We supply chilled water to hospitals and factories, and need an outdoor air-cooled screw chiller for sites with no cooling tower.
It will stand beside the building and be serviced there by visiting fitters.

1. Volume: 60 units a year.
2. Cooling: at least 900 kW, taking water from 12 °C to 7 °C in air at 35 °C.
3. Water side: suitable for 10 bar. Our pipes end in two DN150 PN16 flanges, and both must join the unit on the same long side.
4. Standby: if one compressor, its refrigerant or one electrical feeder is lost, at least 450 kW must remain available.
5. Part load: steady running down to 20% of full cooling.
6. Size: at most 10.0 m long, 2.55 m wide and 3.4 m high, over everything that sticks out. It travels on one truck.
7. Shipping mass: at most 10.5 t. A crane lifts the unit in one piece.
8. Supply: two three-phase feeders, 380 V and 50 Hz, rising out of the slab. Neither may be loaded above 420 A. The network can't take motors above 30 kW switched straight on at full voltage.
9. Place: outdoors all year, bolted to a flat concrete slab, with 2 m kept free all round.
10. Safety: moving parts guarded to ISO 13857. Live parts stay behind locked doors, and opening any door must stop the machine. There must be an emergency stop.
11. Refrigerant: non-flammable.
12. Service: the refrigerant's filter cores are changed every year, without emptying the rest of the system.

---

**What 900 kW means in water and air**

Cooling water by 5 K takes 900 / (4.19 × 5) = 43 l/s. Through a nozzle of 154 mm bore that is 2.3 m/s. With about 300 kW of input, some 1,200 kW goes to the air. I aim at a nominal 996 kW, 498 kW a half, to have something in hand.

The other cases are 10 bar of water, refrigerant relief at 24 bar on the high side and 16 bar on the low side, and a crane lift at 10.5 t.

**Two halves that can run alone**

| Choice | Taken | Alternatives, and why they lose |
|---|---|---|
| Compressors | two, each with its own R134a circuit | One leaves nothing after a failure. Three add a whole circuit that the standby need doesn't ask for. |
| Condenser | four coils a circuit: two upright, two leaning together | Upright coils alone, 9.5 m long, would need 43 / (2 × 9.5) = 2.26 m of height. Over 1.32 m of machinery and under 0.16 m of fan that is 3.74 m, above 3.4 m. |
| Evaporator | one shell, water outside the tubes, each circuit in half of them | Refrigerant in the shell would mix the circuits. Two such shells end to end, plus the end bays, take 2 × 3.75 + 2 × 1.8 = 11.1 m. |
| Fans | sixteen of 800 mm | With eight of double area, one failure takes a quarter of a circuit's air, not an eighth. |
| Starting | star-delta | Direct starting is forbidden. An inverter's speed control isn't needed beside a slide valve. |

R134a is non-flammable. Compressors stand along the front, the evaporator behind them, cabinets and water flanges at the rear. Accumulators, receivers, driers and economisers fill both end bays. Compressors and vessels lie below 1,125 mm, with the coils above.

Liquid shut in between two valves could burst its line as it warms. Each drier can be shut at both ends, so it carries a relief valve of 24 bar. A second one, on the economiser, guards the line from the drier's rear valve to the expansion valve; no other stop valve stands in that line.

**Getting the air through**

The eight coils have 8 × 3.83 × 1.397 = 43 m² of face. At an estimated 23,000 m³/h a fan, 102 m³/s crosses them at 2.4 m/s and warms by about 10 K. Air enters the upright coils from the sides and the leaning ones from the open bays below.

Partitions separate the fan pairs, so a stopped pair doesn't become an easy way in for its neighbours' air. Their top flanges also carry the deck seams within each circuit. The impeller is 786 mm in a 796 mm ring: 5 mm of tip gap. Guard gaps are at most 8 mm, and the guard lies at least 27 mm above the blades; ISO 13857 asks for 20 mm behind such slots.

**The compressor**

A five-lobe male rotor of 200 mm drives a six-flute female of 159.7 mm, on axes 143 mm apart. Displacement is about 1,000 m³/h, an estimate still to be tested. Roller bearings take the radial load. The ball sets have a seat 1 mm larger than their rings, so they take only thrust. A ground ring sets 0.1 mm at the discharge face, and 0.5 mm at the other end leaves room for growth.

The 583 N m motor sits on the male shaft, in the suction gas, so no shaft seal is needed. Its key carries 583 / 0.030 = 19.4 kN. Over 142 × 4 mm of flank that is 34 MPa. The motor's peak of 1,400 N m makes it 82 MPa, where the core's sheet yields at 250 MPa or more.

Capacity follows a slide valve with 120 mm of travel. Its 90 mm piston gives 6,360 mm² × 0.9 MPa = 5.7 kN at 9 bar of oil, and a spring unloads it when the oil pressure falls.

**One shell, two refrigerants**

The shell holds 536 tubes. Seven baffles steer the water; an odd number brings it out on the side where it came in. Away from the nozzles, 10 bar gives 1.0 × 640 / (2 × 10) = 32 MPa in the 10 mm wall.

A rib in each head parts the circuits, held by five M16 screws into the tube sheet. At 16 bar over the 660 mm gasket, the head pushes with 547 kN: 34 kN for each of sixteen M20 bolts, even without the rib's screws.

**Lifting 10.5 t**

The skid rails are 200 × 75 channels with two lifting eyes each, about 2.5 m from the middle. Load spread evenly is 10,500 × 9.81 / 2 / 8,715 = 5.9 N/mm a rail. S235 yields at 235 MPa. Four slings near the rails' ends would take the rail alone past that, and a lifting plan can be ignored, so there are no other eyes.

The weakest place is beside the hand holes in the rear rail. With four taut slings, up to 4.9 kN of shear there bends two strips with 0.37 kN m each. Over a bare strip's 3.0 cm³ that would be about 120 MPa, plus some 35 MPa from the rail's own bending: a factor of just 1.5 to yield, where a crane load wants at least 2. So a flat bar of 50 × 10 mm is welded along each strip. It brings the strip to 7.9 cm³ and about 47 MPa, which makes some 82 MPa in all and a factor of 2.9.

One slack sling leaves two eyes with half the 10.5 t each, and twists the whole unit. Eyes, rails and frame must still be sized for that.

**Feeders and controls**

Each feeder carries one compressor at 327 A, eight fans at 5 A and the controls: 372 A. A changeover switch feeds the control supplies from whichever feeder is live. A loose earth can leave metal live, so each earth bolt has a captive spring washer.

**Making 60 a year**

| Pieces | Material | Process, and what it asks |
|---|---|---|
| Skid | S235 channel | sawn, drilled, welded; painted after welding |
| Frame, decks, cabinets | S235 sheet, 2 to 4 mm | laser, folded, powder-coated; no tooling |
| Partitions, coil trays, riser | galvanised DX51D | laser, folded; joined by screws, so no weld burns the zinc |
| Compressor housings, motor covers | cast iron; separator ductile iron | sand-cast with draft and 4 mm of stock, then machined |
| Rotors | ductile iron GJS-600 | continuous-cast bar, turned, milled, ground |
| Evaporator shell, tube sheets | P355 | rolled and welded; forged and drilled |
| Evaporator heads | cast steel | sand-cast; can be welded to the suction neck |
| Suction lines | S235 tube | sawn, welded to bought elbows |
| Headers, gas and liquid lines | copper | bent, drilled, brazed |
| Gaskets | filled PTFE | laser |
| Lagging | foam | cut, wrapped, glued |

Bought: finned coil blocks, balanced fans, motor stators and rotors (lamination dies don't pay at 120 a year), bearings, valves, driers and switchgear.

**Order of assembly**

1. Weld and paint the skid, then tie in the motor cables while its trays are open from above.
2. Build the compressors; tube and close the evaporator and economisers.
3. Bolt these down with the other vessels, join the pipes, pressure-test, then lag.
4. Erect the frame, slide in the pre-wired cabinets and connect them.
5. Lower the coils onto the manifolds and braze. Fit partitions, decks and fans.
6. Leak-test, evacuate, charge.

**Check against the brief**

| Need | Verdict |
|---|---|
| 1. 60 a year | met by the processes above; no dedicated press tools |
| 2. 900 kW | to be tested; nominal 996 kW |
| 3. Water side | flanges met, both at the rear; 10 bar to be tested |
| 4. 450 kW standby | to be tested; nominal 498 kW |
| 5. 20% load | to be tested; one circuit at an estimated quarter load is 12.5% |
| 6. Size | met: 8.72 × 2.30 × 3.01 m over bolt heads and guards |
| 7. 10.5 t, crane lift | mass not yet shown: the nearest catalogue unit has 8.9 t, and a sum of all pieces here gives about 9.3 t, which leaves 1.2 t for refrigerant and oil, so work out their charge and weigh the first unit; crane lift not met until eyes, rails and frame are sized for one slack sling |
| 8. Supply | running met: 372 A a feeder against 420 A, and no direct starting of the compressors. Starting stays open: at the usual six times rated current, star draws 6 × 327 / 3 = 654 A for some seconds. The buyer must say whether the 420 A covers that; if so, inverters must replace star-delta |
| 9. Outdoors, on a slab | ten M20 anchor holes; rain-tightness to be tested; frost not met, as nothing warms the shell's water while the pumps stand. Add a heating cable under its lagging before release, sized for the site's lowest temperature, which the buyer must give |
| 10. Safety | guards, locks, stop button, door interlocks and finger-safe covers provided; stopping function to be tested |
| 11. Refrigerant | met: R134a |
| 12. Filter cores | met: a stop valve on each side of the drier, and a relief valve between them |

**Weak spots I accept, or must still cure**

- A water leak in the shared shell, or a failed controller, stops both circuits.
- The power cabinet opens only with both main switches off, so work on one starter stops the whole unit. The incoming clamps stay live until the site isolates its feeders, and the control cabinet stays live when opened. So a finger-safe cover (IP2X) lies over those clamps, and all gear in the control cabinet is bought finger-safe.
- The left compressor's separator has about 50 mm behind it and can't be drawn off in place. That compressor must leave its feet for an overhaul.
- The doors' earth straps are held by plain M6 nuts. Each must get a lock washer, as a loose strap can leave a door live.
- The door seals' squeeze, and the fits of strainer, demister and the female rotor's suction bearing, need checking on the first unit.

The model that follows doesn't have what one slack sling asks of eyes, rails and frame, nor the lock washers on the doors' earth straps. Both guard against injury, so both hold up the release. So does the missing heating cable, without which frost can wreck the evaporator.

design.py (build123d, millimetres) builds the pieces and their assembly, and ends with product, the parts list, where each made piece names the folder of its shop programs. Part 1 of 8:

FILE: design.py
"""Air-cooled screw chiller: two R134a circuits, sixteen fans, 996 kW."""

from collections import defaultdict, namedtuple
from math import asin, atan2, ceil, copysign, cos, degrees, hypot, radians, sin, tan

from build123d import *


# Frame
LENGTH, WIDTH, HEIGHT = 8400, 2280, 2850
END, SIDE = LENGTH / 2, WIDTH / 2
FRAME_T, POST_T, SHEET_T, DECK_T = 4, 3, 2, 3
RAIL_Y = SIDE - FRAME_T
RAIL_LENGTH = END - 12
MID_Z, MID_HIGH = 1125, 200
MID_TOP = MID_Z + MID_HIGH
DECK_Z = HEIGHT - DECK_T
TOP_Z = 2715
RAIL_NARROW, RAIL_WIDE = 32, 64
END_RAIL_LENGTH = 2136
CORNER_X, CORNER_Y, CORNER_LIP = 200, 170, 30
CORNER_LIPS_Z = ((375, 1115), (1335, 2638))
FOOT_BOLTS = [(x, z) for x in (4030, 4092, 4154) for z in (248, 328)]
MID_BOLTS = [(x, z) for x in (4046, 4110) for z in (1185, 1270)]
TOP_BOLTS = [(x, z) for x in (4048, 4100, 4152) for z in (2762, 2822)]
END_BOLT_Y, END_BOLT_DROPS = 1020, (26, 86)
NUT_PLATES = {"Middle nut plate": MID_BOLTS, "Top nut plate": TOP_BOLTS, "End nut plate": [(END_BOLT_Y, MID_HIGH - drop) for drop in END_BOLT_DROPS]}
NUT_PLATE_T, NUT_PLATE_EDGE = 10, 15
POST_X = (1180, 2620)
POST_WIDE, POST_DEEP, FLARE_WIDE, FLARE_EDGE, FLARE_HIGH = 175, 60, 420, 30, 115
POST_BOLT_X, POST_BOLT_Y, WELD_NUT, NUT_PILOT = 150, 1100, (10, 17, 8), 12.5
MULLION_WIDE = 125
CENTRE_WIDE, CENTRE_BOLT_X, NARROW_BOLT_Y = 320, 125, 1116
HANGER_X = (197, 565, 933)
GAUGE_PANEL_X, GAUGE_PANEL_HIGH = (180, 635), 118
GAUGE_X, GAUGE_DROP, GAUGE_D, GAUGE_DEEP = (258, 358, 458, 558), 60, 63, 45

# Skid
SKID_HIGH, SKID_FLANGE, SKID_WALL = 200, 75, 10
SKID_NOSE, NOSE_MEMBER_X = 315, 4415
SKID_INSIDE = SIDE - SKID_FLANGE
LIFT_X = (-2490, 2470)  # slings nearer the ends would overload the rails
LIFT_WIDE, LIFT_T, LIFT_EYE = 210, 12, (70, 56)
ANCHOR_X = (-3950, -1950, 0, 1950, 3950)
CROSS_HIGH, CROSS_FLANGE, CROSS_WALL = 160, 65, 9
BAY_X = 2400
BEARER_HIGH, BEARER_FLANGE, BEARER_WALL = 100, 50, 7
BEARER_Y = (-680, -280, 280, 680)
TIE_Y, STIFFENER_Y = (-380, 380), (-560, 560, 1055)
STUB_WIDE, STUB_HIGH, STUB_T = 164, 160, 10
HAND_HOLE = (300, 130, 40)
HAND_BAR, HAND_BAR_GAP = (380, 50, 10), 5  # stiffens the web over and under a hand hole; the gap leaves room for its weld

# Condenser coils
STATION_FIRST, STATION_PITCH, PACKS = 145, 960, 4
STATIONS = [STATION_FIRST + k * STATION_PITCH for k in range(PACKS + 1)]
TUBE_D, TUBE_WALL, TUBE_PITCH, ROW, COURSES = 12.7, 0.4, 31.75, 27.5, 44  # three rows
COIL_HIGH, COIL_DEEP = COURSES * TUBE_PITCH, 82
CIRCUIT_Z = [(s * (k + 0.5) * TUBE_PITCH, s * (k + 1.5) * TUBE_PITCH) for k in range(0, COURSES // 2, 2) for s in (1, -1)]  # the two courses of each circuit of six tubes
TUBE_Z = [inner for inner, _ in CIRCUIT_Z]  # the courses that enter the headers
AIR_LANE, HAIRPIN_X, RETURN_BEND_X = (6, 13), STATION_FIRST - 15, STATIONS[-1] + 17
PLATE_FACE, PLATE_EAR, PLATE_FLANGE, EAR_SCREW = 45, 85, 36, 64
TRAY_Z = MID_TOP - FRAME_T
COIL_Z = TRAY_Z + SHEET_T
OUTER_Y, INNER_FOOT_Y, LEAN = 1058, 835, 32
RIDGE_BEND_R = 8
COIL_BEARER_X, COIL_BEARER_HIGH = (-45, 40), 60
COIL_BEARER_BOLT = CENTRE_BOLT_X - STATION_FIRST
TRAY_Y, TRAY_SCREW = (785, 1102), (18, 950)
CLEAT_Y, CLEAT_HIGH, CLEAT_T, CLEAT_WELD, COIL_BOLT = (872, 1010), (100, 45), 8, 5, (72, 20 - COIL_HIGH / 2)  # the bolt's place on a coil
PARTITION_TOP, PARTITION_EDGE = 60, 20  # its flanges
HEADER_X, RISER_X, HEADER_END = 4055, 4125, 670
TUBE_END_X, STUB_WALL = HEADER_X - 9, 0.8  # inside both headers
COVER_Z, COVER_BOLT_X, COVER_BOLT_Z = (2190, 2635), 4181, (2280, 2540)
GAS_HEADER_D, GAS_HEADER_WALL, LIQUID_HEADER_D, RISER_D, COPPER_WALL = 54, 4, 28, 42, 1.5
MANIFOLD_D, MANIFOLD_WALL = 76, 5  # the thick walls reinforce the branches, and give their brazes a lap of three walls
GAS_MANIFOLD_Z, GAS_MANIFOLD_END, LIQUID_MANIFOLD_Z, LIQUID_MANIFOLD_END, TEE_REACH = 1145, 800, 1220, 1115, 65
END_PLUGS = {"Liquid header plug": (LIQUID_HEADER_D - 2 * COPPER_WALL, 8), "Gas header plug": (GAS_HEADER_D - 2 * GAS_HEADER_WALL, 10), "Manifold plug": (MANIFOLD_D - 2 * MANIFOLD_WALL, 12)}  # bore, thickness
RISER_PORT, RISER_REACH, RISER_R = 110, 280, 70
BRAZE_PLAY = 0.1
TAPPING_PILOT, TAPPING_CLEAR = 5, 7

# Fans
FAN_PITCH, FAN_FIRST, FAN_Y = 1000, 600, 500
FAN_X = [FAN_FIRST + k * FAN_PITCH for k in range(4)]
SEAMS, SEAM_GAP, SEAM_SCREW_X = [x + SHEET_T + PARTITION_TOP / 2 for x in STATIONS], 2, 15  # the decks meet on the partitions' flanges
RING_D, RING_HIGH, RING_SCREW_Z = 800, 155, 115
IMPELLER_D, BLADES, HUB_D = 786, 6, 230
FAN_MOTOR_D, FAN_FLANGE_Z = 160, 55
CAMBER_R, BLADE_T, BLADE_Z, BLADE_PITCH = 450, 4, 56, ((100, 45), (390, 27))  # radius and pitch angle at root and tip
HUB_HIGH, HUB_WALL, HUB_WEB = 106, 3.5, 12
BLADE_ROOT, BLADE_SWEEP = (90, 42), 15  # radius and half width; half the angle of the tip
DECK_SCREW_X, GUARD_BANDS, GUARD_BAND, GUARD_GAP, GUARD_WIRE = 380, 4, 73, 8, 2  # the gaps are to ISO 13857
FAN_LEAD_R, FAN_LEAD_Z, FAN_CONDUIT_D, FAN_CONDUIT_Z = 422, 110, 16, 146

# Compressors; their origin lies on the separator flange's face, at the height of the slide valve
COMPRESSOR_X, COMPRESSOR_Y, COMPRESSOR_Z = {1: 1500, -1: -465}, -700, 562
MALE_Z, FEMALE_Z, SLIDE_Y = -85, 58, -82
LOBES, FLUTES, MALE_PITCH_R, FEMALE_PITCH_R, LOBE_HIGH, ROOT_DEEP, ROOT_R = 5, 6, 65, 78, 35, 2, 3
RACK_FLANKS = {-1: (18, 70, 14), 1: (18, 52, 12)}  # leading and trailing: tip radius, pressure angles at both ends of the flank's arc
ROTOR_LENGTH, WRAP, TIP_PLAY, FLANK_PLAY, END_PLAY, GROWTH_PLAY = 325, 300, 0.11, 0.15, 0.1, 0.5  # the rotors are set at the discharge end, and grow toward the other
MALE_D, FEMALE_D = 2 * (MALE_PITCH_R + LOBE_HIGH), 2 * (FEMALE_PITCH_R + ROOT_DEEP - FLANK_PLAY)
MALE_BORE, FEMALE_BORE = MALE_D + 2 * TIP_PLAY, FEMALE_D + 2 * TIP_PLAY
B214, B212, B210 = (70, 125, 24, 1.5), (60, 110, 22, 1.5), (50, 90, 20, 1.1)  # ISO 15 bore, outside, width, corner
B2212, B2210 = (60, 110, 28, 1.5), (50, 90, 23, 1.1)
BEARINGS = {"NU214": (*B214, 13.8, 18, 2), "NU210": (*B210, 10, 18, 1), "NU2212": (*B2212, 12.5, 17, 1), "NU2210": (*B2210, 10, 18, 2)}  # and the rollers' size, number and rows
RADIAL_SETS = {"7212": "NU2212", "7210": "NU2210"}  # the roller bearings in front of each thrust set
SHIM_T = 2.8  # of the setting rings and the male clamp ring; these and the female clamp ring are ground to suit each compressor
THRUST_SETS = {"7212": (*B212, 14.5, 4), "7210": (*B210, 12.4, 2)}  # and the balls' size and rows
THRUST_RELIEF, CLAMP_RING_WALL = 1, 6  # the thrust sets' seats are so much larger than their rings, and the rollers take all radial load
CIRCLIPS = {"Male circlip": (128, 2.5, 4.5), "Female circlip": (92.6, 2.5, 3.8)}  # snap rings SB 125 and SB 90: groove, thickness, width
LOCK_NUTS = {"Male lock nut": (2, 16), "Female lock nut": (1.5, 14)}  # pitch, width
SUCTION_BEARING_X, DISCHARGE_BEARING_X, MOTOR_ROOM_X, COLLAR, JOURNAL_FIT = -336, 25, -402, 8, 0.02
BARREL_D, HUMP_D, CASING_WALL, CASING_DRAFT, CASING_FLANGE_T = 318, 200, 16, 1.5, 40
MOTOR_END, MOTOR_FLANGE_D, MOTOR_FLANGE_T, MOTOR_SCREW_CIRCLE, MOTOR_SCREWS = -870, 420, 22, 392, 12
MOTOR_BARREL_D, MOTOR_STEP_X, MOTOR_GASKET_WIDE = 354, (-462, -436), 17
CHANNEL_D, CHANNELS, CHANNEL_RIB, CHANNEL_END_X = 326, 8, 24, (-468, -442)  # the suction gas passes between the ribs that seat the stator
MOTOR_TORQUE, WINDING_AMPS, FEEDER_AMPS = 583, 189, 372  # 180 kW, 327 A in the line; the feeder also carries eight fans and the controls
STATOR_D, STATOR_BORE, STACK, STATOR_SLOTS, STATOR_TOOTH, STATOR_YOKE = 290, 160, 380, 36, 6, 35
WINDING_R, WINDING_HEAD, AIR_GAP, SLOT_MOUTH = 124, 70, 1, (2, 3.5)  # the mouth's depth and width
CAGE_BARS, ROTOR_TOOTH, CAGE_BAR, CAGE_RING = 28, 7.5, ((53, 1.5), (78, 4)), (30, (48, 78.5))  # where a bar's foot and back lie, and their corners; a ring's length and radii
STATOR_X = MOTOR_END + STACK
MOTOR_SEAT_D, KEY, KEY_X, KEYWAY_DEEP, WASHER_T, SHAFT_SCREW = 60, (160, 18, 11), -770, 7, 12, (16, 2, 52)  # DIN 6885 key 18 x 11
GASKET_T = 1  # filled PTFE sheet, seated at 15 MPa or more
SUCTION_X, SUCTION_BORE, SUCTION_PAD_D, SUCTION_SCREW_CIRCLE, SUCTION_VALVE_REACH = -1010, 125, 236, 200, 140
SUCTION_SCREW_START = -16  # degrees; the screws stand clear of either valve's weld end
STRAINER_RIM, MOTOR_COVER_D, MOTOR_COVER_DEEP = (SUCTION_BORE + 12, 2), MOTOR_BARREL_D, MOTOR_END - SUCTION_X - 2 * GASKET_T
INLET_X, SUCTION_JACKET_X, KEEL_T, GALLERY_RIB_T = -215, -58, 16, 28  # the ends of the rotors' inlet and of the jacket, and the ribs in it
CHEST_Y, CHEST_Z, BYPASS_X, BYPASS_Y, BYPASS_Z = -172, (-122, 90), -150, -100, 28
FLANGE_D, FLANGE_T, FLANGE_SCREW_CIRCLE, FLANGE_SCREWS = 570, 35, 526, 20
SEPARATOR_Z, SEPARATOR_D, SEPARATOR_WALL, SEPARATOR_LENGTH, SEPARATOR_EYE_X = 20, 474, 14, 670, 325
SEPARATOR_BORE, SEPARATOR_END_T = SEPARATOR_D - 2 * SEPARATOR_WALL, 22
DEMISTER_X, DEMISTER_D, DEMISTER_T, DEMISTER_RING = 396, 436, 100, (442, 2.5, 10)
OIL_GLASS, OIL_HEATER, SUMP_BOSS_Y = (155, -160), (235, -185), -205
RELIEF_PORT, DRAIN_PORT = (150, 245, 90), (150, 160, -204)
FOOT_X, FOOT_Y, FOOT_T, PAD_T, PAD_WASHER_T = (-100, -590), 200, 28, 20, 4
FOOT_Z = SKID_HIGH + PAD_T - COMPRESSOR_Z
OUTLET_X, OUTLET_Z, OUTLET_BORE, OUTLET_PAD, OUTLET_SQUARE, OUTLET_RISE, OUTLET_REACH = -68, 330, 54, 124, 96, 72, 150
HOUSING_LENGTH, HOUSING_PLATE, HOUSING_PLATE_T, COVER_T, COVER_EDGE = 162, (436, 150, 164), 30, 18, -165  # the plate's diameter, back and top
HOUSING_SCREWS = ((108, -140), (124, -70), (124, 10), (112, 84), (66, 140), (-160, 115), (-192, -15), (-108, -140))
HOUSING_DOWELS = ((124, -30), (-188, -50))
HOUSING_OUTLINE = ((-78, -166, 42), (80, -166, 42), (70, 130, 40), (-56, 130, 24), (-62, 72, 20), (-118, 72, 12), (-130, 86, 12), (-172, 86, 24), (-172, -104, 24), (-78, -104, 16))
COVER_OUTLINE = (*HOUSING_OUTLINE[:-2], (*HOUSING_OUTLINE[-2][:2], 10), HOUSING_OUTLINE[-1])  # one corner is fuller, for the wall round an oil plug
COVER_SCREWS = ((51, -136), (-51, -136), (50, -8), (44, 102), (-154, 30), (-144, -52))
PORT, PORT_TUBE, PORT_SOCKET, PORT_TUBE_LONG = (-92, 104), (60.3, 3.2, 60.06), 40, 458  # the tube's diameter, wall and turned end
CORE_POCKET = ((-105, -25), (-120, -58), 32, 126)  # keeps the wall between the slide's room and the oil gallery thin: its ends, width and depth
AXIAL_PORT = ((-8, -18, 7), (-8, 12, 7), (-32, 25), (-46, 54, 7), (-92, 54, 7), (-92, -50, 7), (-61, -58, 7), (-43, -34))
JET_Y, JET_Z, JET_D, COVER_WAY, COVER_PLUG_Z = -24, (MALE_Z + 35, FEMALE_Z - 20), 1.5, (6, 11), -159  # 3 l/min to each bearing room; the oil way's diameter and place
BEARING_DRAINS, BEARING_DRAIN_D, DRAIN_GROOVE = (((24, MALE_Z - 37), (74, MALE_Z)), ((22, FEMALE_Z - 29), (56, FEMALE_Z - 4))), 8, (12, 6)  # the hole, and the end of its groove
SLIDE_D, SLIDE_LENGTH, SLIDE_STOP_X, STROKE, SLIDE_PLAY = 90, 215, -250, 120, 0.08
SLIDE_WING, SLIDE_NOTCH, NOTCH_R = 25, (20, 42), 10  # the V-shaped port follows the lobes, for a volume ratio of 3: its depth, and its half width at floor and mouth
SLIDE_X = SLIDE_STOP_X + STROKE
GUIDE_X, GUIDE_SCREW, GUIDE_SLOT = -72, (16, 50, 12, 8), (12.1, 8)  # thread, length and dog point; the slot's width and depth
ROD_D, ROD_PLAY, ROD_THREAD, ROD_SCREW, ROD_FLATS = 25, 0.06, (16, 2, 30), (12, 1.75, 30), (22, 12, 26, 12)  # the flats' width, ends and cutter
PISTON_X, PISTON_T, PISTON_PILOT, PISTON_SEAT, PISTON_PLAY, SLIPPER = 327, 42, 5, 25, 0.2, (24, 6, 82)  # the ring's place, width and bore
CYLINDER_DEEP, SPIGOT_PLAY, OIL_GROOVE = PISTON_X + PISTON_T - HOUSING_LENGTH, 0.06, (12, 4)
COVER_HOLES, CYLINDER_LEAD_IN = (11, 17), (SLIDE_D + 1, 5)
ROD_LONG = PISTON_X + PISTON_PILOT - SLIDE_X - SLIDE_LENGTH
SPRING_X, SPRING_D, SPRING_WIRE, SPRING_COILS, SPRING_FREE, SPRING_FITTED = 134, 65, 5, 10, 260, 205
PISTON_NOSE, PISTON_HOLES = (SPRING_D - 2 * SPRING_WIRE - 1, SPRING_X + SPRING_FITTED - PISTON_X), (13.5, 20)
SOLENOID_X, GALLERY_Y, SOLENOID_Z, CONTROL_Z, CYLINDER_FEED = (-280, -190, -100), -142, 88, 66, (-117, 45)
FILTER_X, FILTER_Y, FILTER_Z, FILTER_LONG, OIL_WAY = SOLENOID_X[-1], -215, -215, 110, (-76, -178)
INJECTION_X, MALE_JET_X, FEMALE_JET_X = -205, SUCTION_BEARING_X - 2 * B214[2] - 4, SUCTION_BEARING_X - B210[2] - 7
ECO_PORT, UNION_REACH, UNION_HIGH = (-82, 180, -145), 45, 60
TERMINAL_X, TERMINAL_Y, TERMINAL_PAD, TERMINAL_WINDOW, TERMINAL_SCREWS = -435, 245, (260, 160), (64, 96), (230, 130)
LEAD_ROOM, LEAD_ROOM_Y, LEAD_BOW, LEAD_SHIFT = (196, 96), 152, 66, -12  # holds the slack of the winding's ends
TERMINAL_BOX, STUD_X, STUD_Y, STUD_IN, STUD_PITCH, BOX_GLAND_X, PROBE_GLAND_Z = (102, 130, 125), 18, 60, 20, 30, 74, 32
BOX_TOP, TERMINAL_GASKET, THERMISTOR_AT, THERMISTOR_PINS = 80, (248, 148), (55, 15), (3, 12, 12)  # the pins' diameter, pitch and reach
LID_SCREW, LID_SCREW_EDGE = (4, 0.7, 10), 6  # thread, pitch and reach
TAPPINGS = [Vector(OUTLET_X, 92, z) for z in (180, 224, 268)]  # for the sensors in the outlet's neck
CABLE_LUGS = ((-240, 185, -180), (-240, 142, 65), (-190, -50, 182))
JACKET_X, JACKET_T, WRAP_T = -650, 10, 25
WRAP_X = MOTOR_END + MOTOR_FLANGE_T + 6

# Evaporator
EVAP_Y, EVAP_Z, SHELL_D, SHELL_WALL, SHELL_END = 250, 635, 660, 10, 1700
SHELL_BORE = SHELL_D - 2 * SHELL_WALL
FOAM_T, COCK_X, COCK_HOLE = 20, 100, 42
HEAD_D, TUBE_SHEET_T, HEAD_FLANGE_T, HEAD_DEEP, HEAD_WALL = 760, 35, 32, 110, 20
HEAD_BOLT_CIRCLE, HEAD_BOLTS, HEAD_PORT_Y, HEAD_PORT_Z = 712, 16, 90, 220
HEAD_OUTLET = (100, 195)  # y and z of the suction port
RIB_SCREW_Z, RIB_BOSS_D, RIB_SCREW_SEAT, RIB_COUNTERBORE, RIB_TAP_DEEP = (-211, -106, 0, 106, 211), 42, 88, 26, 27  # M16 through the rib between the circuits
HEAD_X = SHELL_END + TUBE_SHEET_T + 2 * GASKET_T
HEAD_FACE = HEAD_X + HEAD_DEEP + 30
CAST_STOCK, CAST_DRAFT, CAST_FILLET = 4, 2, 6
HEAD_LAND = SHELL_D / 2 + CAST_FILLET + 1  # the bolts' face is turned outside this radius
EVAP_TUBE_D, EVAP_TUBE_WALL, EVAP_TUBE_PITCH, BUNDLE_R, BUNDLE_LANE, BUNDLE_EDGE = 16, 0.7, 21, 298, 22, 245  # triangular pitch; the limits are those of the tubes' centres
DISTRIBUTOR_X, DISTRIBUTOR_T, ORIFICE_D = 20, 3, 4
BAFFLES, BAFFLE_PITCH, BAFFLE_T, BAFFLE_CUT, BAFFLE_HOLE = 7, 400, 4, 131, 16.5
BAFFLE_X = [((BAFFLES - 1) / 2 - k) * BAFFLE_PITCH for k in range(BAFFLES)]
TIE_ROD_D, TIE_ROD_Z, TIE_ROD_SOCKET, IMPINGEMENT_Y, IMPINGEMENT_WIDE = 12, 295, 15, 262, 200
NOZZLE_X, NOZZLE_D, NOZZLE_WALL, NOZZLE_ROOT, NOZZLE_REACH = 1500, 168, 7, 306, 870
WATER_FLANGE_D, WATER_FLANGE_T, RAISED_FACE, WATER_BOLTS, WATER_BOLT_HOLE = 285, 24, (212, 3), (240, 8), 22
HEAD_SENSOR_Y, HEAD_SENSOR_Z, BOSS_D, BOSS_LONG, BOSS_REACH, BOSS_Y = (50, 110), 60, 26, 30, 106, (400, 480)
SADDLE_X = (COMPRESSOR_X[-1] + FOOT_X[1], COMPRESSOR_X[1] + FOOT_X[0])
SADDLE_WIDE, SADDLE_T, SADDLE_BOLT, SADDLE_FOOT = 520, 10, 220, 55

# Vessels across the end bays
ACC_X, ACC_Z, ACC_D, ACC_Y, ACC_NOZZLE_Y = 2950, 430, 377, (-965, 215), (-455, -45)
VESSEL_WALL, ACC_END_T, ACC_NOZZLE_LENGTH, ACC_RELIEF_Y = 8, 20, 110, 150
ACC_FLANGE_Z, PIPE_FLANGE_D, PIPE_FLANGE_T, PIPE_BOLT_CIRCLE, FLANGE_CAP_TOP = 680, 220, 20, 184, 70
ACC_SADDLE_WIDE, ACC_SADDLE_HIGH, ACC_BOLT = 780, 120, 340
RECEIVER_X, RECEIVER_Z, RECEIVER_D, RECEIVER_Y, RECEIVER_PORT_Y = 3825, 385, 325, (230, 730), (370, 590)
RECEIVER_END_T, RECEIVER_BOLT, EAR_X, EAR_WIDE, EAR_HIGH, EAR_RIM = 25, 180, 200, 80, 135, 12
BRACKET_T, BRACKET_FOOT = 4, 25
SHELL_SLIT, SHELL_SLIT_X = (110, SADDLE_T + 8), [x - SADDLE_FOOT + SADDLE_T / 2 for x in SADDLE_X]  # angle and width
ACC_SLIT, ACC_SLIT_Y = (120, BRACKET_T + 12), [y - ACC_Y[0] - BRACKET_FOOT + BRACKET_T / 2 for y in BEARER_Y[:2]]
DRIER_X, DRIER_Z, DRIER_D, DRIER_Y, DRIER_PORT_Y, DRIER_PORT_HIGH, DRIER_COVER = 3635, 405, 140, (-800, -90), -720, 100, (160, 35)
STOP_VALVE_Y, VALVE_REACH, VALVE_BODY_D, VALVE_HIGH = 110, 55, 64, 115
CRADLE_WIDE, CRADLE_BOLT, CRADLE_DROP, CRADLE_SHIFT, BRACE = 230, 97, 35, 15, (170, 120)
ECO_X, ECO_Z, ECO_D, ECO_Y, ECO_PLATE_T = 3060, 690, 219, (320, 900), 16
ECO_BORE = ECO_D - 2 * VESSEL_WALL
ECO_LIQUID_Y, ECO_FEED_Y, ECO_VAPOUR_Y, ECO_VALVE_ANGLES, ECO_RELIEF_ANGLE = 395, 495, 642, {"Low-side relief valve": 55, "Oil valve": -45}, 55  # the last is on the liquid's side
ECO_SHEET_Y, ECO_SHEET_PLAY = (445, 844), 1  # the tube sheets lie on the floor of the bore for welding
ECO_TUBE_D, ECO_TUBE_WALL, ECO_TUBE_PITCH, ECO_BUNDLE_R, ECO_LANE, ECO_ROWS = 12, 0.8, 16, 88, 13, {-1: 6, 1: 4}  # rows under and over the pass plate
ECO_LEG_WIDE, ECO_LEG_T, ECO_LEG_FOOT, ECO_BOLT = 140, 8, 50, 45
ECO_SLIT, ECO_SLIT_Y = (84, ECO_LEG_T + 8), [y - ECO_Y[0] + ECO_LEG_FOOT - ECO_LEG_T / 2 for y in BEARER_Y[2:]]
FRONT_LOADS, REAR_LOADS = [(ACC_X, ACC_BOLT)], [(ECO_X, ECO_BOLT), (RECEIVER_X, RECEIVER_BOLT)]

# Pipes
SUCTION_D, SUCTION_R, LAGGING_T, GLUE_PLAY = 133, 127, 10, 0.1  # DN125: 20 m/s
DISCHARGE_D, DISCHARGE_WALL, DISCHARGE_R, DISCHARGE_LANE_Y = 67, 2.5, 108, -990
LIQUID_D, LIQUID_WALL, LIQUID_R, LIQUID_TOP_Z, LIQUID_LOW_Z = 42, 1.5, 63, 890, 243  # 3 l/s at 2.5 m/s
INLET_D, INLET_WALL = 54, 2  # from the expansion valve to the evaporator's head
DRAIN_D, DRAIN_R, DRAIN_SLOPE = MANIFOLD_D, 125, 45  # 0.75 m/s
FEED_D, FEED_WALL, VAPOUR_D, VAPOUR_Z = 16, 1, 28, 1090
FEED_X, FEED_FILTER_Y, FEED_FILTER_D, FEED_TURN_Y = 3345, (370, 550), 90, 700
FEED_VALVE_X, FEED_VALVE_REACH, SOLENOID_Y, COIL_TOP = 3230, 40, (585, 630), 62  # the solenoid's coil and inlet
VAPOUR_OFFSET, VAPOUR_TAIL = 130, 100
BULB_X, BULB_D, BULB_LONG, BULB_ANGLE, BULB_CLIP = 2960, 16, 80, 30, (30, 0.6, 30)  # degrees under the vapour pipe's level; the clip's width, thickness and degrees past the middle
BULB_REACH, CAPILLARY_D, CAPILLARY_AT, CAPILLARY_TIE_Z = (VAPOUR_D + BULB_D) / 2, 2, (39, 36), 940  # where it leaves the valve's head
RETURN_RISER_X, RETURN_Z = 2330, 1230
SUCTION_TILT, SUCTION_TOP_Z, SUCTION_DROP_X, NECK_LAGGING_T = {1: 20, -1: 38}, 900, 2290, 15
EXV_X, EXV_REACH = 1990, 70
SUBCOOLED_R, SUBCOOLED_STEP_X, SUBCOOLED_Z, SUBCOOLED_DROP_X, SUBCOOLED_LAGGING_T = 84, 2870, 780, 2390, 32
SOCKET = 20
G14_D, G14_PITCH, G14_LONG = 13.157, 1.337, 12  # ISO 228 G1/4
G12_D, G12_PITCH, G12_LONG = 20.955, 1.814, 10  # ISO 228 G1/2
G1_D, G1_PITCH, G1_LONG = 33.249, 2.309, 18  # ISO 228 G1
VALVE_BOSS_D, VALVE_BOSS_HOLE, VALVE_BOSS_LONG, VALVE_BOSS_PROUD = 40, 40.2, 30, 20
SLIP_PLAY, SLIP_SHIFT = 2.2, 1  # rolled pipe has room in its hole or flange, and is tacked against one side of it
NOZZLE_HOLE, SHELL_HOLE = NOZZLE_D + SLIP_PLAY, NOZZLE_D + 2 * SLIP_SHIFT  # in the water flange; in the shell, where the nozzle rests for welding
MITRE = 15  # degrees
U_BEND_R, U_BEND_Z, BLEED_D = 127, 449, 3
STAND_WIDE, STAND_WALL, STAND_LONG, STAND_Y, CLAMP_HALF, CLAMP_WIDE = 40, 3, 915, (685, -135), 23, 30
STAND_X = BAY_X - CROSS_FLANGE / 2
HANGER_T, HANGER_WIDE, HANGER_BOLT_Z = 6, 30, 1285
SUCTION_GAUGE_PORT, DISCHARGE_GAUGE_PORT = (-70, 0, 98), (0, -56, OUTLET_RISE)  # 1/4 flare
SENSORS = {  # flats, body, height, probe
    "Pressure transmitter": (22, 21, 52, 0), "Pressure switch": (22, 28, 52, 0), "Temperature probe": (17, 10, 45, 100), "Flow switch": (22, 26, 60, 50),
    "Discharge probe": (17, 10, 45, 90)}

# Cabinets on the far side; their origin is the middle of the front's lower edge, and depths count from the mounting plate
CONTROL, POWER = 1, -1
CABINET_X, CABINET_Y, CABINET_WIDE, CABINET_DEEP = HANGER_X[1], 1060, 780, 340
CABINET_HIGH, CABINET_RETURN, CABINET_SILL, CABINET_EAR = MID_Z - SKID_HIGH, 50, 54, 58
DOOR_WIDE, DOOR_HIGH, DOOR_FACE, TONGUE, TONGUE_LAP = 730, 870, 22, 45, 8
HINGE_X, HINGE_Y, HINGE_Z, HINGE_PIN = 382, 9, (160, 765), 22
LATCH_X = CABINET_RETURN - CABINET_WIDE / 2 + TONGUE - TONGUE_LAP
PANEL_AT, STOP_AT, DOOR_STUD_AT, DOOR_SENSOR_AT = (0, 740), (-210, 740), (290, 170), (-200, 855)
PANEL_FRONT, PANEL_CUT_OUT, PANEL_DEEP, STOP_DEEP, DOOR_SENSOR_DEEP = (214, 158), (197, 141), 39, 47, 45
VENT, VENT_DEPTH, VENT_Z, FILTER_FAN_DEEP = 124, 205, (170, 760), 75
BOND_AT, LOOM_X, LOOM_DEPTH, LOOM_Z, LOOM_LOW = (295, -110), 310, 240, 480, 300
MOUNT_Y, MOUNT_WIDE, MOUNT_Z, MOUNT_T = -310, 680, (105, 880), {CONTROL: POST_T, POWER: FRAME_T}
GLAND_WALL, GLAND_Z = (680, 95), 50
GLANDS = {"Supply gland": (85, 100, 64, 68), "Motor gland": (50, 60, 50, 38), "Fan gland": (50, 60, 50, 36), "Signal gland": (32, 36, 38, 25)}  # thread x 1.5, flats, height, bore
LINK_DEPTH, LINK_Z, LINK_CONDUIT = 185, {"mains": 860, "control": 790}, {"mains": 30, "control": 23}
GROMMET_HOLE, GROMMET_BORE = 40, 32

# Power cabinet: the two starters are mirror images about its middle
BREAKER_X, BREAKER_Z, LINE_X, DELTA_X, STAR_X, CONTACTOR_Z = 255, 295, 63, 173, 266, 680
SWITCHGEAR = {  # width, height, depth and screw spacings; places
    "Main breaker": ((140, 255, 132, 45, 280), [(BREAKER_X, BREAKER_Z)]),
    "Compressor contactor": ((105, 196, 152, 80, 220), [(LINE_X, CONTACTOR_Z), (DELTA_X, CONTACTOR_Z)]),
    "Star contactor": ((70, 140, 152, 50, 164), [(STAR_X, CONTACTOR_Z)])}
COIL_RELAY, COIL_LANE_Z = (44, 48, 42), 755  # on each contactor's front: width, height, depth
OVERLOAD, OVERLOAD_PIN, CLAMP_DEPTH, MOTOR_GLAND_X = (105, 100, 135), (10, 16), (42, 78), (70, 155)
OVERLOAD_STAND, OVERLOAD_Z = 12, CONTACTOR_Z - (SWITCHGEAR["Compressor contactor"][0][1] + OVERLOAD[1]) / 2
SWITCH_Z, OPERATOR, SHAFT_SQUARE, SHAFT_ENTRY = BREAKER_Z + 110, (76, 45), 10, 7  # the handles' axis; the operator's width and depth
OPERATOR_SCREWS, OPERATOR_SCREW = ((30, 40), (-30, -40)), (4, 0.7, 8)  # x and z on the breaker's face; thread, pitch and reach
HANDLE_BASE, HANDLE_HOLE, HANDLE_SCREW, HANDLE_REACH = (72, 8), 30, 26, 20
FEEDER_X, FEEDER_Z, COIL_DEPTH = 345, (485, 865), 133
EARTH_BAR, EARTH_Z, EARTH_TAP_X, EARTH_POST_X = (260, 30, 5), 330, (0, 50, -50), (115, -115)  # the supply earths are bolted to the posts
EARTH_POST_HIGH, EARTH_POST_FLATS, EARTH_POST_THREAD = 100, 17, (12, 20)  # the bar stands in front of the motor leads; the posts' male and female threads

# Control cabinet: gear, terminals and the ducts' slots stand on one grid
GRID_X, GRID = 30, 22.5
DIN_RAIL_Z, DIN_RAIL_LENGTH, DIN_SCREW_X = (195, 385, 592, 800), 586, 282
DUCT_Z, DUCT_LONG, DUCT_WIDE, DUCT_DEEP, SPINE_WIDE = (280, 490, 700), 600, 40, 80, 60
SPINE_X = GRID_X - (DUCT_LONG + SPINE_WIDE) / 2
LANE = {"mains": 22, "control": 58}
RAIL_GEAR = {  # width, height, depth; rails; places on the grid
    "Terminal row": ((520, 60, 105), [0], [0]),
    "Changeover switch": ((72, 85, 74), [1], [-10]),
    "Coil fuse": ((17.5, 85, 74), [1], [-8]),
    "Heater trip": ((18, 85, 74), [1], [-7]),
    "Power supply": ((65, 120, 120), [1], [-5]),
    "Safety relay": ((45, 100, 115), [1], [-2]),
    "Earth terminal": ((18, 60, 74), [1], [0]),
    "Controller": ((250, 110, 105), [1], [6]),
    "Fan breaker": ((54, 110, 74), [2, 3], [-10]),
    "Fan starter row": ((44.5, 110, 120), [2, 3], range(-7, 8, 2)),
    "Phase monitor": ((44.5, 110, 105), [2, 3], [9]),
    "Valve driver": ((44.5, 110, 105), [2, 3], [11])}
COMB_GEAR, COMB_Y, COMB_PIN = ("Fan breaker", "Fan starter row", "Phase monitor"), 9, (4, 12)
TRANSFORMER, TRANSFORMER_AT, TRANSFORMER_BOLT = (150, 90, 135), (-150, -125), (60, 58)
TERMINAL_PITCH, TERMINAL_TIER, FIELD_DEPTH = 5, 9, 45
FIELD_SLOT, COMMON_SLOT = {"heater": (7, 5), "compressor": (8, 6), "evaporator": (11, 10)}, 9
FAN_GLAND_X, SIGNAL_GLAND_X = (-140, 40), {"compressor": (185, 130), "evaporator": (295, 240)}

# Cable trays
TRAY_SIDE, TRAY_SLOT, TRAY_SLOT_PITCH = 45, (30, 8), (200, 35)
REAR_TRAY, FRONT_TRAY = ((-BAY_X, BAY_X), (520, 660)), ((-1100, 1540), (-290, -60))
CROSS_TRAY_X, CROSS_TRAY_WIDE = (-CABINET_X, 765), 360
ROOF_TRAY, ROOF_TRAY_SIDE = ((SEAMS[0] - STATION_FIRST + SEAM_GAP, SEAMS[1] - STATION_FIRST - SEAM_GAP), (-92, 92)), 45  # counted from the station at its deck's inner end
CABLE_RISER_Y, CABLE_RISER_Z, CABLE_RISER_BOLT_Z, CABLE_RISER_BEND_R = 740, (340, 2760), (1275, 1300), 6
CABLE_RISER_WIDE, CABLE_RISER_BOLT_Y = 2 * (STATION_FIRST + COIL_BEARER_X[0]), CABLE_RISER_Y - 25
DECK_HOLE, DECK_TIE_Y = (55, CABLE_RISER_Y - 18), (230, 480)
SUMP_TIE_Y = (80, -110)

# Cable lanes and ties, between the trays' slots
TRAY_FLOOR = SKID_HIGH + SHEET_T
REAR_LANES, REAR_TIE_X, FAN_TIE_X = (625, 590, 555), (-500, -100, 300, 700, 1100, 1700, 2100), 300  # evaporator cables, right fans, left fans
CROSS_TIE_Y, FRONT_TIE_X = (430, 230, 30), (-280, 120, 520, 720)
MOTOR_LANES, MOTOR_STEP_Z = {"line": (70, -175), "delta": (140, -140)}, {"line": (430, 370), "delta": (520, 420)}  # in the cabinet they step toward their glands
MOTOR_FORK_Z, MOTOR_EARTH_WAY = 120, {"line": ((55, 75, 190), (22, 112, 280)), "delta": ((135, 65, 180), (90, 88, 225), (80, 112, 285))}  # x, depth and z
SIGNAL_LANES = {1: (765, -105, (1120,)), -1: (695, -210, (520, 120, -280))}
RISER_TIE_Z, ROOF_TIE_Z = (450, 850, 1450, 1850, 2250, 2650), 20
ROOF_TIE_X = (100, 900)
VAPOUR_TIE_X, STAND_TIE_Z, SUBCOOLED_TIE_X, TIE_HOLES = (2560, 2900), (450, 850), 2200, (10, 14)  # the holes' diameter, and their distance from the bundle

UP = (Align.CENTER, Align.CENTER, Align.MIN)
X, Y, Z = Vector(1, 0, 0), Vector(0, 1, 0), Vector(0, 0, 1)
CUT = Mode.SUBTRACT
BOTH, HANDS = (1, -1), {1: "Right", -1: "Left"}


# Features; each works on the piece that is being built


def polar(r, angle):
    return r * cos(radians(angle)), r * sin(radians(angle))


def circle_of(d, count, start=None):
    """Places on a bolt circle; they straddle the centre lines unless start is given."""
    return [polar(d / 2, (180 / count if start is None else start) + 360 * k / count) for k in range(count)]


def rod(d, a, b, mode=Mode.ADD):
    a, b = Vector(a), Vector(b)
    with Locations(Plane(a, z_dir=b - a)):
        Cylinder(d / 2, (b - a).length, align=UP, mode=mode)


def rod_x(d, x0, x1, y=0, z=0, mode=Mode.ADD):
    rod(d, (min(x0, x1), y, z), (max(x0, x1), y, z), mode)


def rod_y(d, y0, y1, x=0, z=0, mode=Mode.ADD):
    rod(d, (x, min(y0, y1), z), (x, max(y0, y1), z), mode)


def rod_z(d, z0, z1, x=0, y=0, mode=Mode.ADD):
    rod(d, (x, y, min(z0, z1)), (x, y, max(z0, z1)), mode)


def block(xs, ys, zs, mode=Mode.ADD):
    with Locations((sum(xs) / 2, sum(ys) / 2, sum(zs) / 2)):
        Box(*(abs(b - a) for a, b in (xs, ys, zs)), mode=mode)


def holes(d, mouths, way, depth, mode=CUT):
    with Locations(*[Plane(mouth, z_dir=way) for mouth in mouths]):
        Cylinder(d / 2, depth, align=UP, mode=mode)


def outline(plane, corners):
    """A face from corners (u, v) or (u, v, radius)."""
    with BuildSketch() as sketch:
        with BuildLine():
            Polyline(*[corner[:2] for corner in corners], close=True)
        make_face()
        for u, v, radius in (corner for corner in corners if len(corner) == 3):
            fillet(sketch.vertices().sort_by_distance((u, v, 0))[0], radius)
    return plane * sketch.face()


def prism(plane, corners, depth, mode=Mode.ADD):
    extrude(outline(plane, corners), depth, dir=plane.z_dir, mode=mode)


def turned(corners, mode=Mode.ADD, z=0):
    """A section of corners (x, radius), revolved about an axis along x."""
    revolve(outline(Plane.XY.offset(z), corners), Axis((0, 0, z), X), mode=mode)


def hexagon(flats, plane, depth, mode=Mode.ADD):
    prism(plane, circle_of(flats / cos(radians(30)), 6, 0), depth, mode)


def bend_radius(t):
    return t if t < 6 else 1.5 * t


def fold(a, b, out, toward, leg, t, angle=90, radius=None):
    """A flange along the sheet's outer edge a to b, with its reliefs. The sheet ends toward out; leg is measured outside."""
    a, b, r = Vector(a), Vector(b), radius or bend_radius(t)
    along, back = out.cross(toward), (r + t) * tan(radians(angle / 2))
    across, long = Plane(min(a, b, key=along.dot) - out * back, x_dir=out, z_dir=along), (b - a).length
    prism(across.offset(-r - t), [(0, 0), (back, 0), (back, t), (0, t)], long + 2 * (r + t), CUT)
    centre, run = Vector(0, r + t), Vector(polar(leg - back, angle))
    outer, inner = ([centre + Vector(polar(q, k * angle / 2 - 90)) for k in range(3)] for q in (r + t, r))
    with BuildSketch(across) as section:
        with BuildLine():
            ThreePointArc(*outer)
            Polyline(outer[2], outer[2] + run, inner[2] + run, inner[2])
            ThreePointArc(*inner)
            Line(inner[0], outer[0])
        make_face()
    extrude(section.sketch, long, dir=along)


def channel(plane, high, flange, wall, length):
    """A rolled channel: its back on the plane's v axis, its top on the u axis."""
    prism(plane, [(0, 0), (flange, 0), (flange, -wall), (wall, -wall), (wall, wall - high), (flange, wall - high), (flange, -high), (0, -high)], length)


def bent_tube(points, d, wall, radius):
    """A tube along the points, with the first one at the origin."""
    points = [Vector(p) - Vector(points[0]) for p in points]
    with BuildLine() as path:
        FilletPolyline(*points, radius=radius)
    with BuildSketch(Plane(points[0], z_dir=points[1])) as section:
        Circle(d / 2)
        Circle(d / 2 - wall, mode=CUT)
    sweep(section.sketch, path.wire())


# Families of plain pieces


def pipe(points, d, wall, radius):
    with BuildPart() as piece:
        bent_tube(points, d, wall, radius)
    return piece.part


def sleeve(outside, inside, length, bolts=(), bolt_d=0):
    """A ring, disc or tube along x from 0, with its bolt holes."""
    with BuildPart() as piece:
        with BuildSketch(Plane.YZ):
            Circle(outside / 2)
            if inside:
                Circle(inside / 2, mode=CUT)
            if bolts:
                with Locations(*bolts):
                    Circle(bolt_d / 2, mode=CUT)
        extrude(amount=length)
    return piece.part


def other_hand(part, plane):
    with BuildPart() as piece:
        add(part)
        mirror(about=plane, mode=Mode.REPLACE)
    return piece.part


# Skid


def post_bolts():
    return [x + s * POST_BOLT_X for x in POST_X for s in BOTH] + [CENTRE_BOLT_X]


def rail_bolts(xs, side):
    return [(s * x, side * (POST_BOLT_Y - SKID_INSIDE), 0) for x in xs for s in BOTH]


def anchors(side):
    return [(x, side * 42, -SKID_HIGH) for x in ANCHOR_X]


def hand_holes():
    return [(POWER * CABINET_X + s * BREAKER_X, -SKID_HIGH / 2) for s in BOTH]


def make_rear_skid_rail():
    with BuildPart() as rail:
        add(make_front_skid_rail())
        mirror(about=Plane.XZ, mode=Mode.REPLACE)
        holes(10, rail_bolts(HANGER_X[::2], 1), -Z, SKID_WALL)
        with BuildSketch(Plane.XZ):  # for a spanner on the supply glands
            with Locations(*hand_holes()):
                RectangleRounded(*HAND_HOLE)
        extrude(amount=-SKID_WALL, mode=CUT)
    return rail.part


def make_hand_hole_bar():
    """Welded to the back of the rear rail's web, along a hand hole."""
    long, wide, t = HAND_BAR
    with BuildPart() as bar:
        block((-long / 2, long / 2), (-wide, 0), (-t / 2, t / 2))
    return bar.part


def make_front_skid_rail():
    with BuildPart() as rail:
        channel(Plane((END + SKID_NOSE, 0, 0), x_dir=-Y, z_dir=-X), SKID_HIGH, SKID_FLANGE, SKID_WALL, LENGTH + SKID_NOSE)
        holes(10, rail_bolts(post_bolts(), -1), -Z, SKID_WALL)
        holes(22, anchors(-1), Z, SKID_WALL)  # M20 anchors
    return rail.part


def make_end_member():
    with BuildPart() as member:
        channel(Plane.XZ.offset(-SKID_INSIDE), SKID_HIGH, SKID_FLANGE, SKID_WALL, 2 * SKID_INSIDE)
    return member.part


def make_bay_member():
    with BuildPart() as member:
        channel(Plane((-CROSS_FLANGE / 2, SKID_INSIDE, 0), x_dir=X, z_dir=-Y), CROSS_HIGH, CROSS_FLANGE, CROSS_WALL, 2 * SKID_INSIDE)
    return member.part


def member_bolts():
    return [(0, y + s * half, 0) for y, half in ((COMPRESSOR_Y, FOOT_Y), (EVAP_Y, SADDLE_BOLT)) for s in BOTH]


def member_ties():
    return [(CROSS_FLANGE / 2 - 10, COMPRESSOR_Y + y, 0) for y in SUMP_TIE_Y]


def make_cross_member():
    """Carries a pair of compressor feet; two of them also carry the evaporator."""
    with BuildPart() as member:
        add(make_bay_member())
        holes(17.5, member_bolts(), -Z, CROSS_WALL)
        holes(6.5, member_ties(), -Z, CROSS_WALL)
    return member.part


def bearer_bolts(loads):
    """For each vessel's place and the reach of its bolts."""
    return [(x - BAY_X + s * reach, 0, 0) for x, reach in loads for s in BOTH]


def skid_bearer(loads):
    with BuildPart() as bearer:
        channel(Plane((0, -BEARER_FLANGE / 2, 0), x_dir=Y, z_dir=X), BEARER_HIGH, BEARER_FLANGE, BEARER_WALL, END - SKID_FLANGE - BAY_X)
        holes(10, bearer_bolts(loads), -Z, BEARER_WALL)
    return bearer.part


def make_front_bearer():
    return skid_bearer(FRONT_LOADS)


def make_rear_bearer():
    return skid_bearer(REAR_LOADS)

def make_nose_tie():
    with BuildPart() as tie:
        channel(Plane((0, -BEARER_FLANGE / 2, 0), x_dir=Y, z_dir=X), BEARER_HIGH, BEARER_FLANGE, BEARER_WALL, NOSE_MEMBER_X - END + SKID_FLANGE - SKID_WALL)
    return tie.part


def make_lifting_plate():
    with BuildPart() as plate:
        with BuildSketch():
            Rectangle(LIFT_WIDE, SKID_HIGH - 2 * SKID_WALL)
            SlotOverall(*LIFT_EYE, mode=CUT)
        extrude(amount=LIFT_T)
    return plate.part


def make_nose_stiffener():
    with BuildPart() as plate:
        prism(Plane.XY, [(0, 0), (SKID_FLANGE, 0, 10), (SKID_FLANGE, SKID_HIGH - 2 * SKID_WALL, 10), (0, SKID_HIGH - 2 * SKID_WALL)], STUB_T)
    return plate.part


def make_post_stub():
    middle = FOOT_BOLTS[2][0]
    with BuildPart() as plate:
        block((-STUB_WIDE / 2, STUB_WIDE / 2), (0, STUB_T), (0, STUB_HIGH))
        holes(10, [(x - middle, 0, z - SKID_HIGH) for x, z in FOOT_BOLTS], Y, STUB_T)
    return plate.part


# Cable trays


def cable_tray(xs, ys, high, gaps=((), ())):
    """A slotted tray along x; gaps lists where each side stops and starts again."""
    block(xs, ys, (0, SHEET_T))
    for y, out, stops in zip(ys, (-Y, Y), gaps):
        ends = (xs[0], *stops, xs[1])
        for a, b in zip(ends[::2], ends[1::2]):
            fold((a, y, 0), (b, y, 0), out, Z, high, SHEET_T)
    with BuildSketch(Plane((sum(xs) / 2, sum(ys) / 2, 0))) as slots:
        with GridLocations(*TRAY_SLOT_PITCH, *(int((b - a - 35) // pitch) + 1 for (a, b), pitch in zip((xs, ys), TRAY_SLOT_PITCH))):
            SlotOverall(*TRAY_SLOT)
    extrude(slots.sketch, SHEET_T, mode=CUT)


def cross_tray_gaps():
    return [x - s * (CROSS_TRAY_WIDE / 2 + 5) for x in CROSS_TRAY_X for s in BOTH]


def make_rear_cable_tray():
    with BuildPart() as tray:
        cable_tray(*REAR_TRAY, TRAY_SIDE, (cross_tray_gaps(), cross_tray_gaps()[::3]))
    return tray.part


def make_front_cable_tray():
    with BuildPart() as tray:
        cable_tray(*FRONT_TRAY, TRAY_SIDE, ([COMPRESSOR_X[-s] + x for s in BOTH for x in (TERMINAL_X - 110, -10)], cross_tray_gaps()))
    return tray.part


def make_cross_cable_tray():
    with BuildPart() as tray:
        cable_tray((FRONT_TRAY[1][1], REAR_TRAY[1][0]), (-CROSS_TRAY_WIDE / 2, CROSS_TRAY_WIDE / 2), TRAY_SIDE)
    return tray.part


def make_roof_cable_tray():
    """Welded to its deck from seam to seam, it is also the rib between the two fans."""
    with BuildPart() as tray:
        cable_tray(*ROOF_TRAY, ROOF_TRAY_SIDE)
        holes(7, [(x, ROOF_TRAY[1][0], ROOF_TIE_Z + s * 6) for x in ROOF_TIE_X for s in BOTH], Y, 2 * ROOF_TRAY[1][1])
    return tray.part


def make_cable_riser():
    """A plain channel between the two innermost coil bearers, with a pair of holes for each tie."""
    half, (d, apart), (low, top) = CABLE_RISER_WIDE / 2, TIE_HOLES, CABLE_RISER_Z
    with BuildPart() as tray:
        block(CABLE_RISER_Z, (-half, half), (0, SHEET_T))
        for s in BOTH:
            fold((low, s * half, 0), (top, s * half, 0), Y * s, Z, TRAY_SIDE, SHEET_T, radius=CABLE_RISER_BEND_R)
        holes(d, [(z, s * DECK_HOLE[0] + u * apart, 0) for z in RISER_TIE_Z for s in BOTH for u in BOTH], Z, SHEET_T)
        holes(TAPPING_CLEAR, [(z, -half, CABLE_RISER_Y - CABLE_RISER_BOLT_Y) for z in CABLE_RISER_BOLT_Z], Y, CABLE_RISER_WIDE)
    return tray.part


# Frame; each piece lies as on the near side, its outer face on y = 0


def make_right_corner_post():
    high = HEIGHT - SKID_HIGH
    with BuildPart() as post:
        block((-CORNER_X, 0), (0, FRAME_T), (0, high))
        fold((0, 0, 0), (0, 0, high), X, Y, CORNER_Y, FRAME_T)
        for low, top in CORNER_LIPS_Z:
            fold((-CORNER_X, 0, low - SKID_HIGH), (-CORNER_X, 0, top - SKID_HIGH), -X, Y, CORNER_LIP, FRAME_T)
            fold((0, CORNER_Y, low - SKID_HIGH), (0, CORNER_Y, top - SKID_HIGH), Y, -X, CORNER_LIP, FRAME_T)
        holes(11, [(x - END, 0, z - SKID_HIGH) for x, z in FOOT_BOLTS + MID_BOLTS + TOP_BOLTS], Y, FRAME_T)
        holes(11, [(0, SIDE - END_BOLT_Y, top - drop - SKID_HIGH) for top in (MID_TOP, DECK_Z) for drop in END_BOLT_DROPS], -X, FRAME_T)
        holes(6, [(COVER_BOLT_X - END, CORNER_Y, z - SKID_HIGH) for z in COVER_BOLT_Z], -Y, FRAME_T)
    return post.part


def make_left_corner_post():
    return other_hand(make_right_corner_post(), Plane.YZ)


def make_flared_post():
    high, shaft, flare = MID_Z - SKID_HIGH, POST_WIDE / 2, FLARE_WIDE / 2
    half = [(flare, 0), (flare, FLARE_EDGE), (shaft, FLARE_HIGH), (shaft, high - FLARE_HIGH), (flare, high - FLARE_EDGE), (flare, high)]
    with BuildPart() as post:
        prism(Plane.XZ.offset(-FRAME_T), half + [(-x, z) for x, z in reversed(half)], FRAME_T)
        fold((-flare, 0, 0), (flare, 0, 0), -Z, Y, POST_DEEP, FRAME_T)
        fold((-flare, 0, high), (flare, 0, high), Z, Y, POST_DEEP, FRAME_T)
        holes(11, [(s * POST_BOLT_X, RAIL_Y - POST_BOLT_Y, 0) for s in BOTH], Z, FRAME_T)
    return post.part


def make_post_cheek():
    """Welded behind each edge of a flared post; it follows the flares."""
    ends, run, rise = (FLARE_HIGH, MID_Z - SKID_HIGH - FLARE_HIGH), (FLARE_WIDE - POST_WIDE) / 2, FLARE_HIGH - FLARE_EDGE
    with BuildPart() as cheek:
        block((-POST_T, 0), (0, POST_DEEP - FRAME_T), ends)
        for s, z in zip((-1, 1), ends):
            knee = z + s * POST_T * tan(atan2(run, rise) / 2)
            fold((-POST_T, 0, knee), (-POST_T, POST_DEEP - FRAME_T, knee), Z * s, X, round(hypot(run, rise)), POST_T, round(degrees(atan2(run, rise))))
    return cheek.part


def pan(wide, high, deep, t, toward=Y):
    """A sheet on y = 0 from z = 0 up, folded on all four edges."""
    half, corner = wide / 2, 2.5 * t
    block((-half, half), (0, t * toward.Y), (0, high))
    for s, z in zip(BOTH, (high, 0)):
        fold((s * half, 0, corner), (s * half, 0, high - corner), X * s, toward, deep, t)
        fold((corner - half, 0, z), (half - corner, 0, z), Z * s, toward, deep, t)
    for x in (-half, half):
        for z in (0, high):
            block((x - corner, x + corner), (-t, t), (z - corner, z + corner), CUT)


def centre_post(high, deep, bolt_y):
    with BuildPart() as post:
        pan(CENTRE_WIDE, high, deep, POST_T)
        holes(11, [(s * CENTRE_BOLT_X, SIDE - bolt_y, 0) for s in BOTH], Z, high)
    return post.part


def make_lower_centre_post():
    return centre_post(MID_Z - SKID_HIGH, POST_DEEP, POST_BOLT_Y)


def make_upper_centre_post():
    return centre_post(TOP_Z - MID_TOP, RAIL_NARROW + FRAME_T, NARROW_BOLT_Y)


def make_mullion():
    with BuildPart() as post:
        pan(MULLION_WIDE, TOP_Z - MID_TOP, RAIL_NARROW - 2, POST_T)
    return post.part


def frame_rail(xs, high, lower, upper):
    block(xs, (0, FRAME_T), (0, high))
    fold((xs[0], 0, 0), (xs[1], 0, 0), -Z, Y, lower, FRAME_T)
    fold((xs[0], 0, high), (xs[1], 0, high), Z, Y, upper, FRAME_T)


def make_right_middle_rail():
    with BuildPart() as rail:
        frame_rail((0, RAIL_LENGTH), MID_HIGH, RAIL_WIDE, RAIL_NARROW)
        holes(11, [(x, 0, z - MID_Z) for x, z in MID_BOLTS], Y, FRAME_T)
        holes(10, [(x, RAIL_Y - POST_BOLT_Y, 0) for x in (CENTRE_BOLT_X, *HANGER_X)], Z, FRAME_T)
        holes(11, [(x + COIL_BEARER_BOLT, RAIL_Y - NARROW_BOLT_Y, MID_HIGH) for x in STATIONS], -Z, FRAME_T)
    return rail.part


def make_left_middle_rail():
    return other_hand(make_right_middle_rail(), Plane.YZ)


def make_right_top_rail():
    with BuildPart() as rail:
        frame_rail((0, RAIL_LENGTH), DECK_Z - TOP_Z, RAIL_NARROW, RAIL_NARROW)
        holes(11, [(x, 0, z - TOP_Z) for x, z in TOP_BOLTS], Y, FRAME_T)
        holes(10, [(CENTRE_BOLT_X, RAIL_Y - NARROW_BOLT_Y, 0)], Z, FRAME_T)
        holes(6, [(x + s * DECK_SCREW_X, RAIL_Y - NARROW_BOLT_Y, DECK_Z - TOP_Z) for x in FAN_X for s in BOTH], -Z, FRAME_T)
    return rail.part


def make_left_top_rail():
    return other_hand(make_right_top_rail(), Plane.YZ)
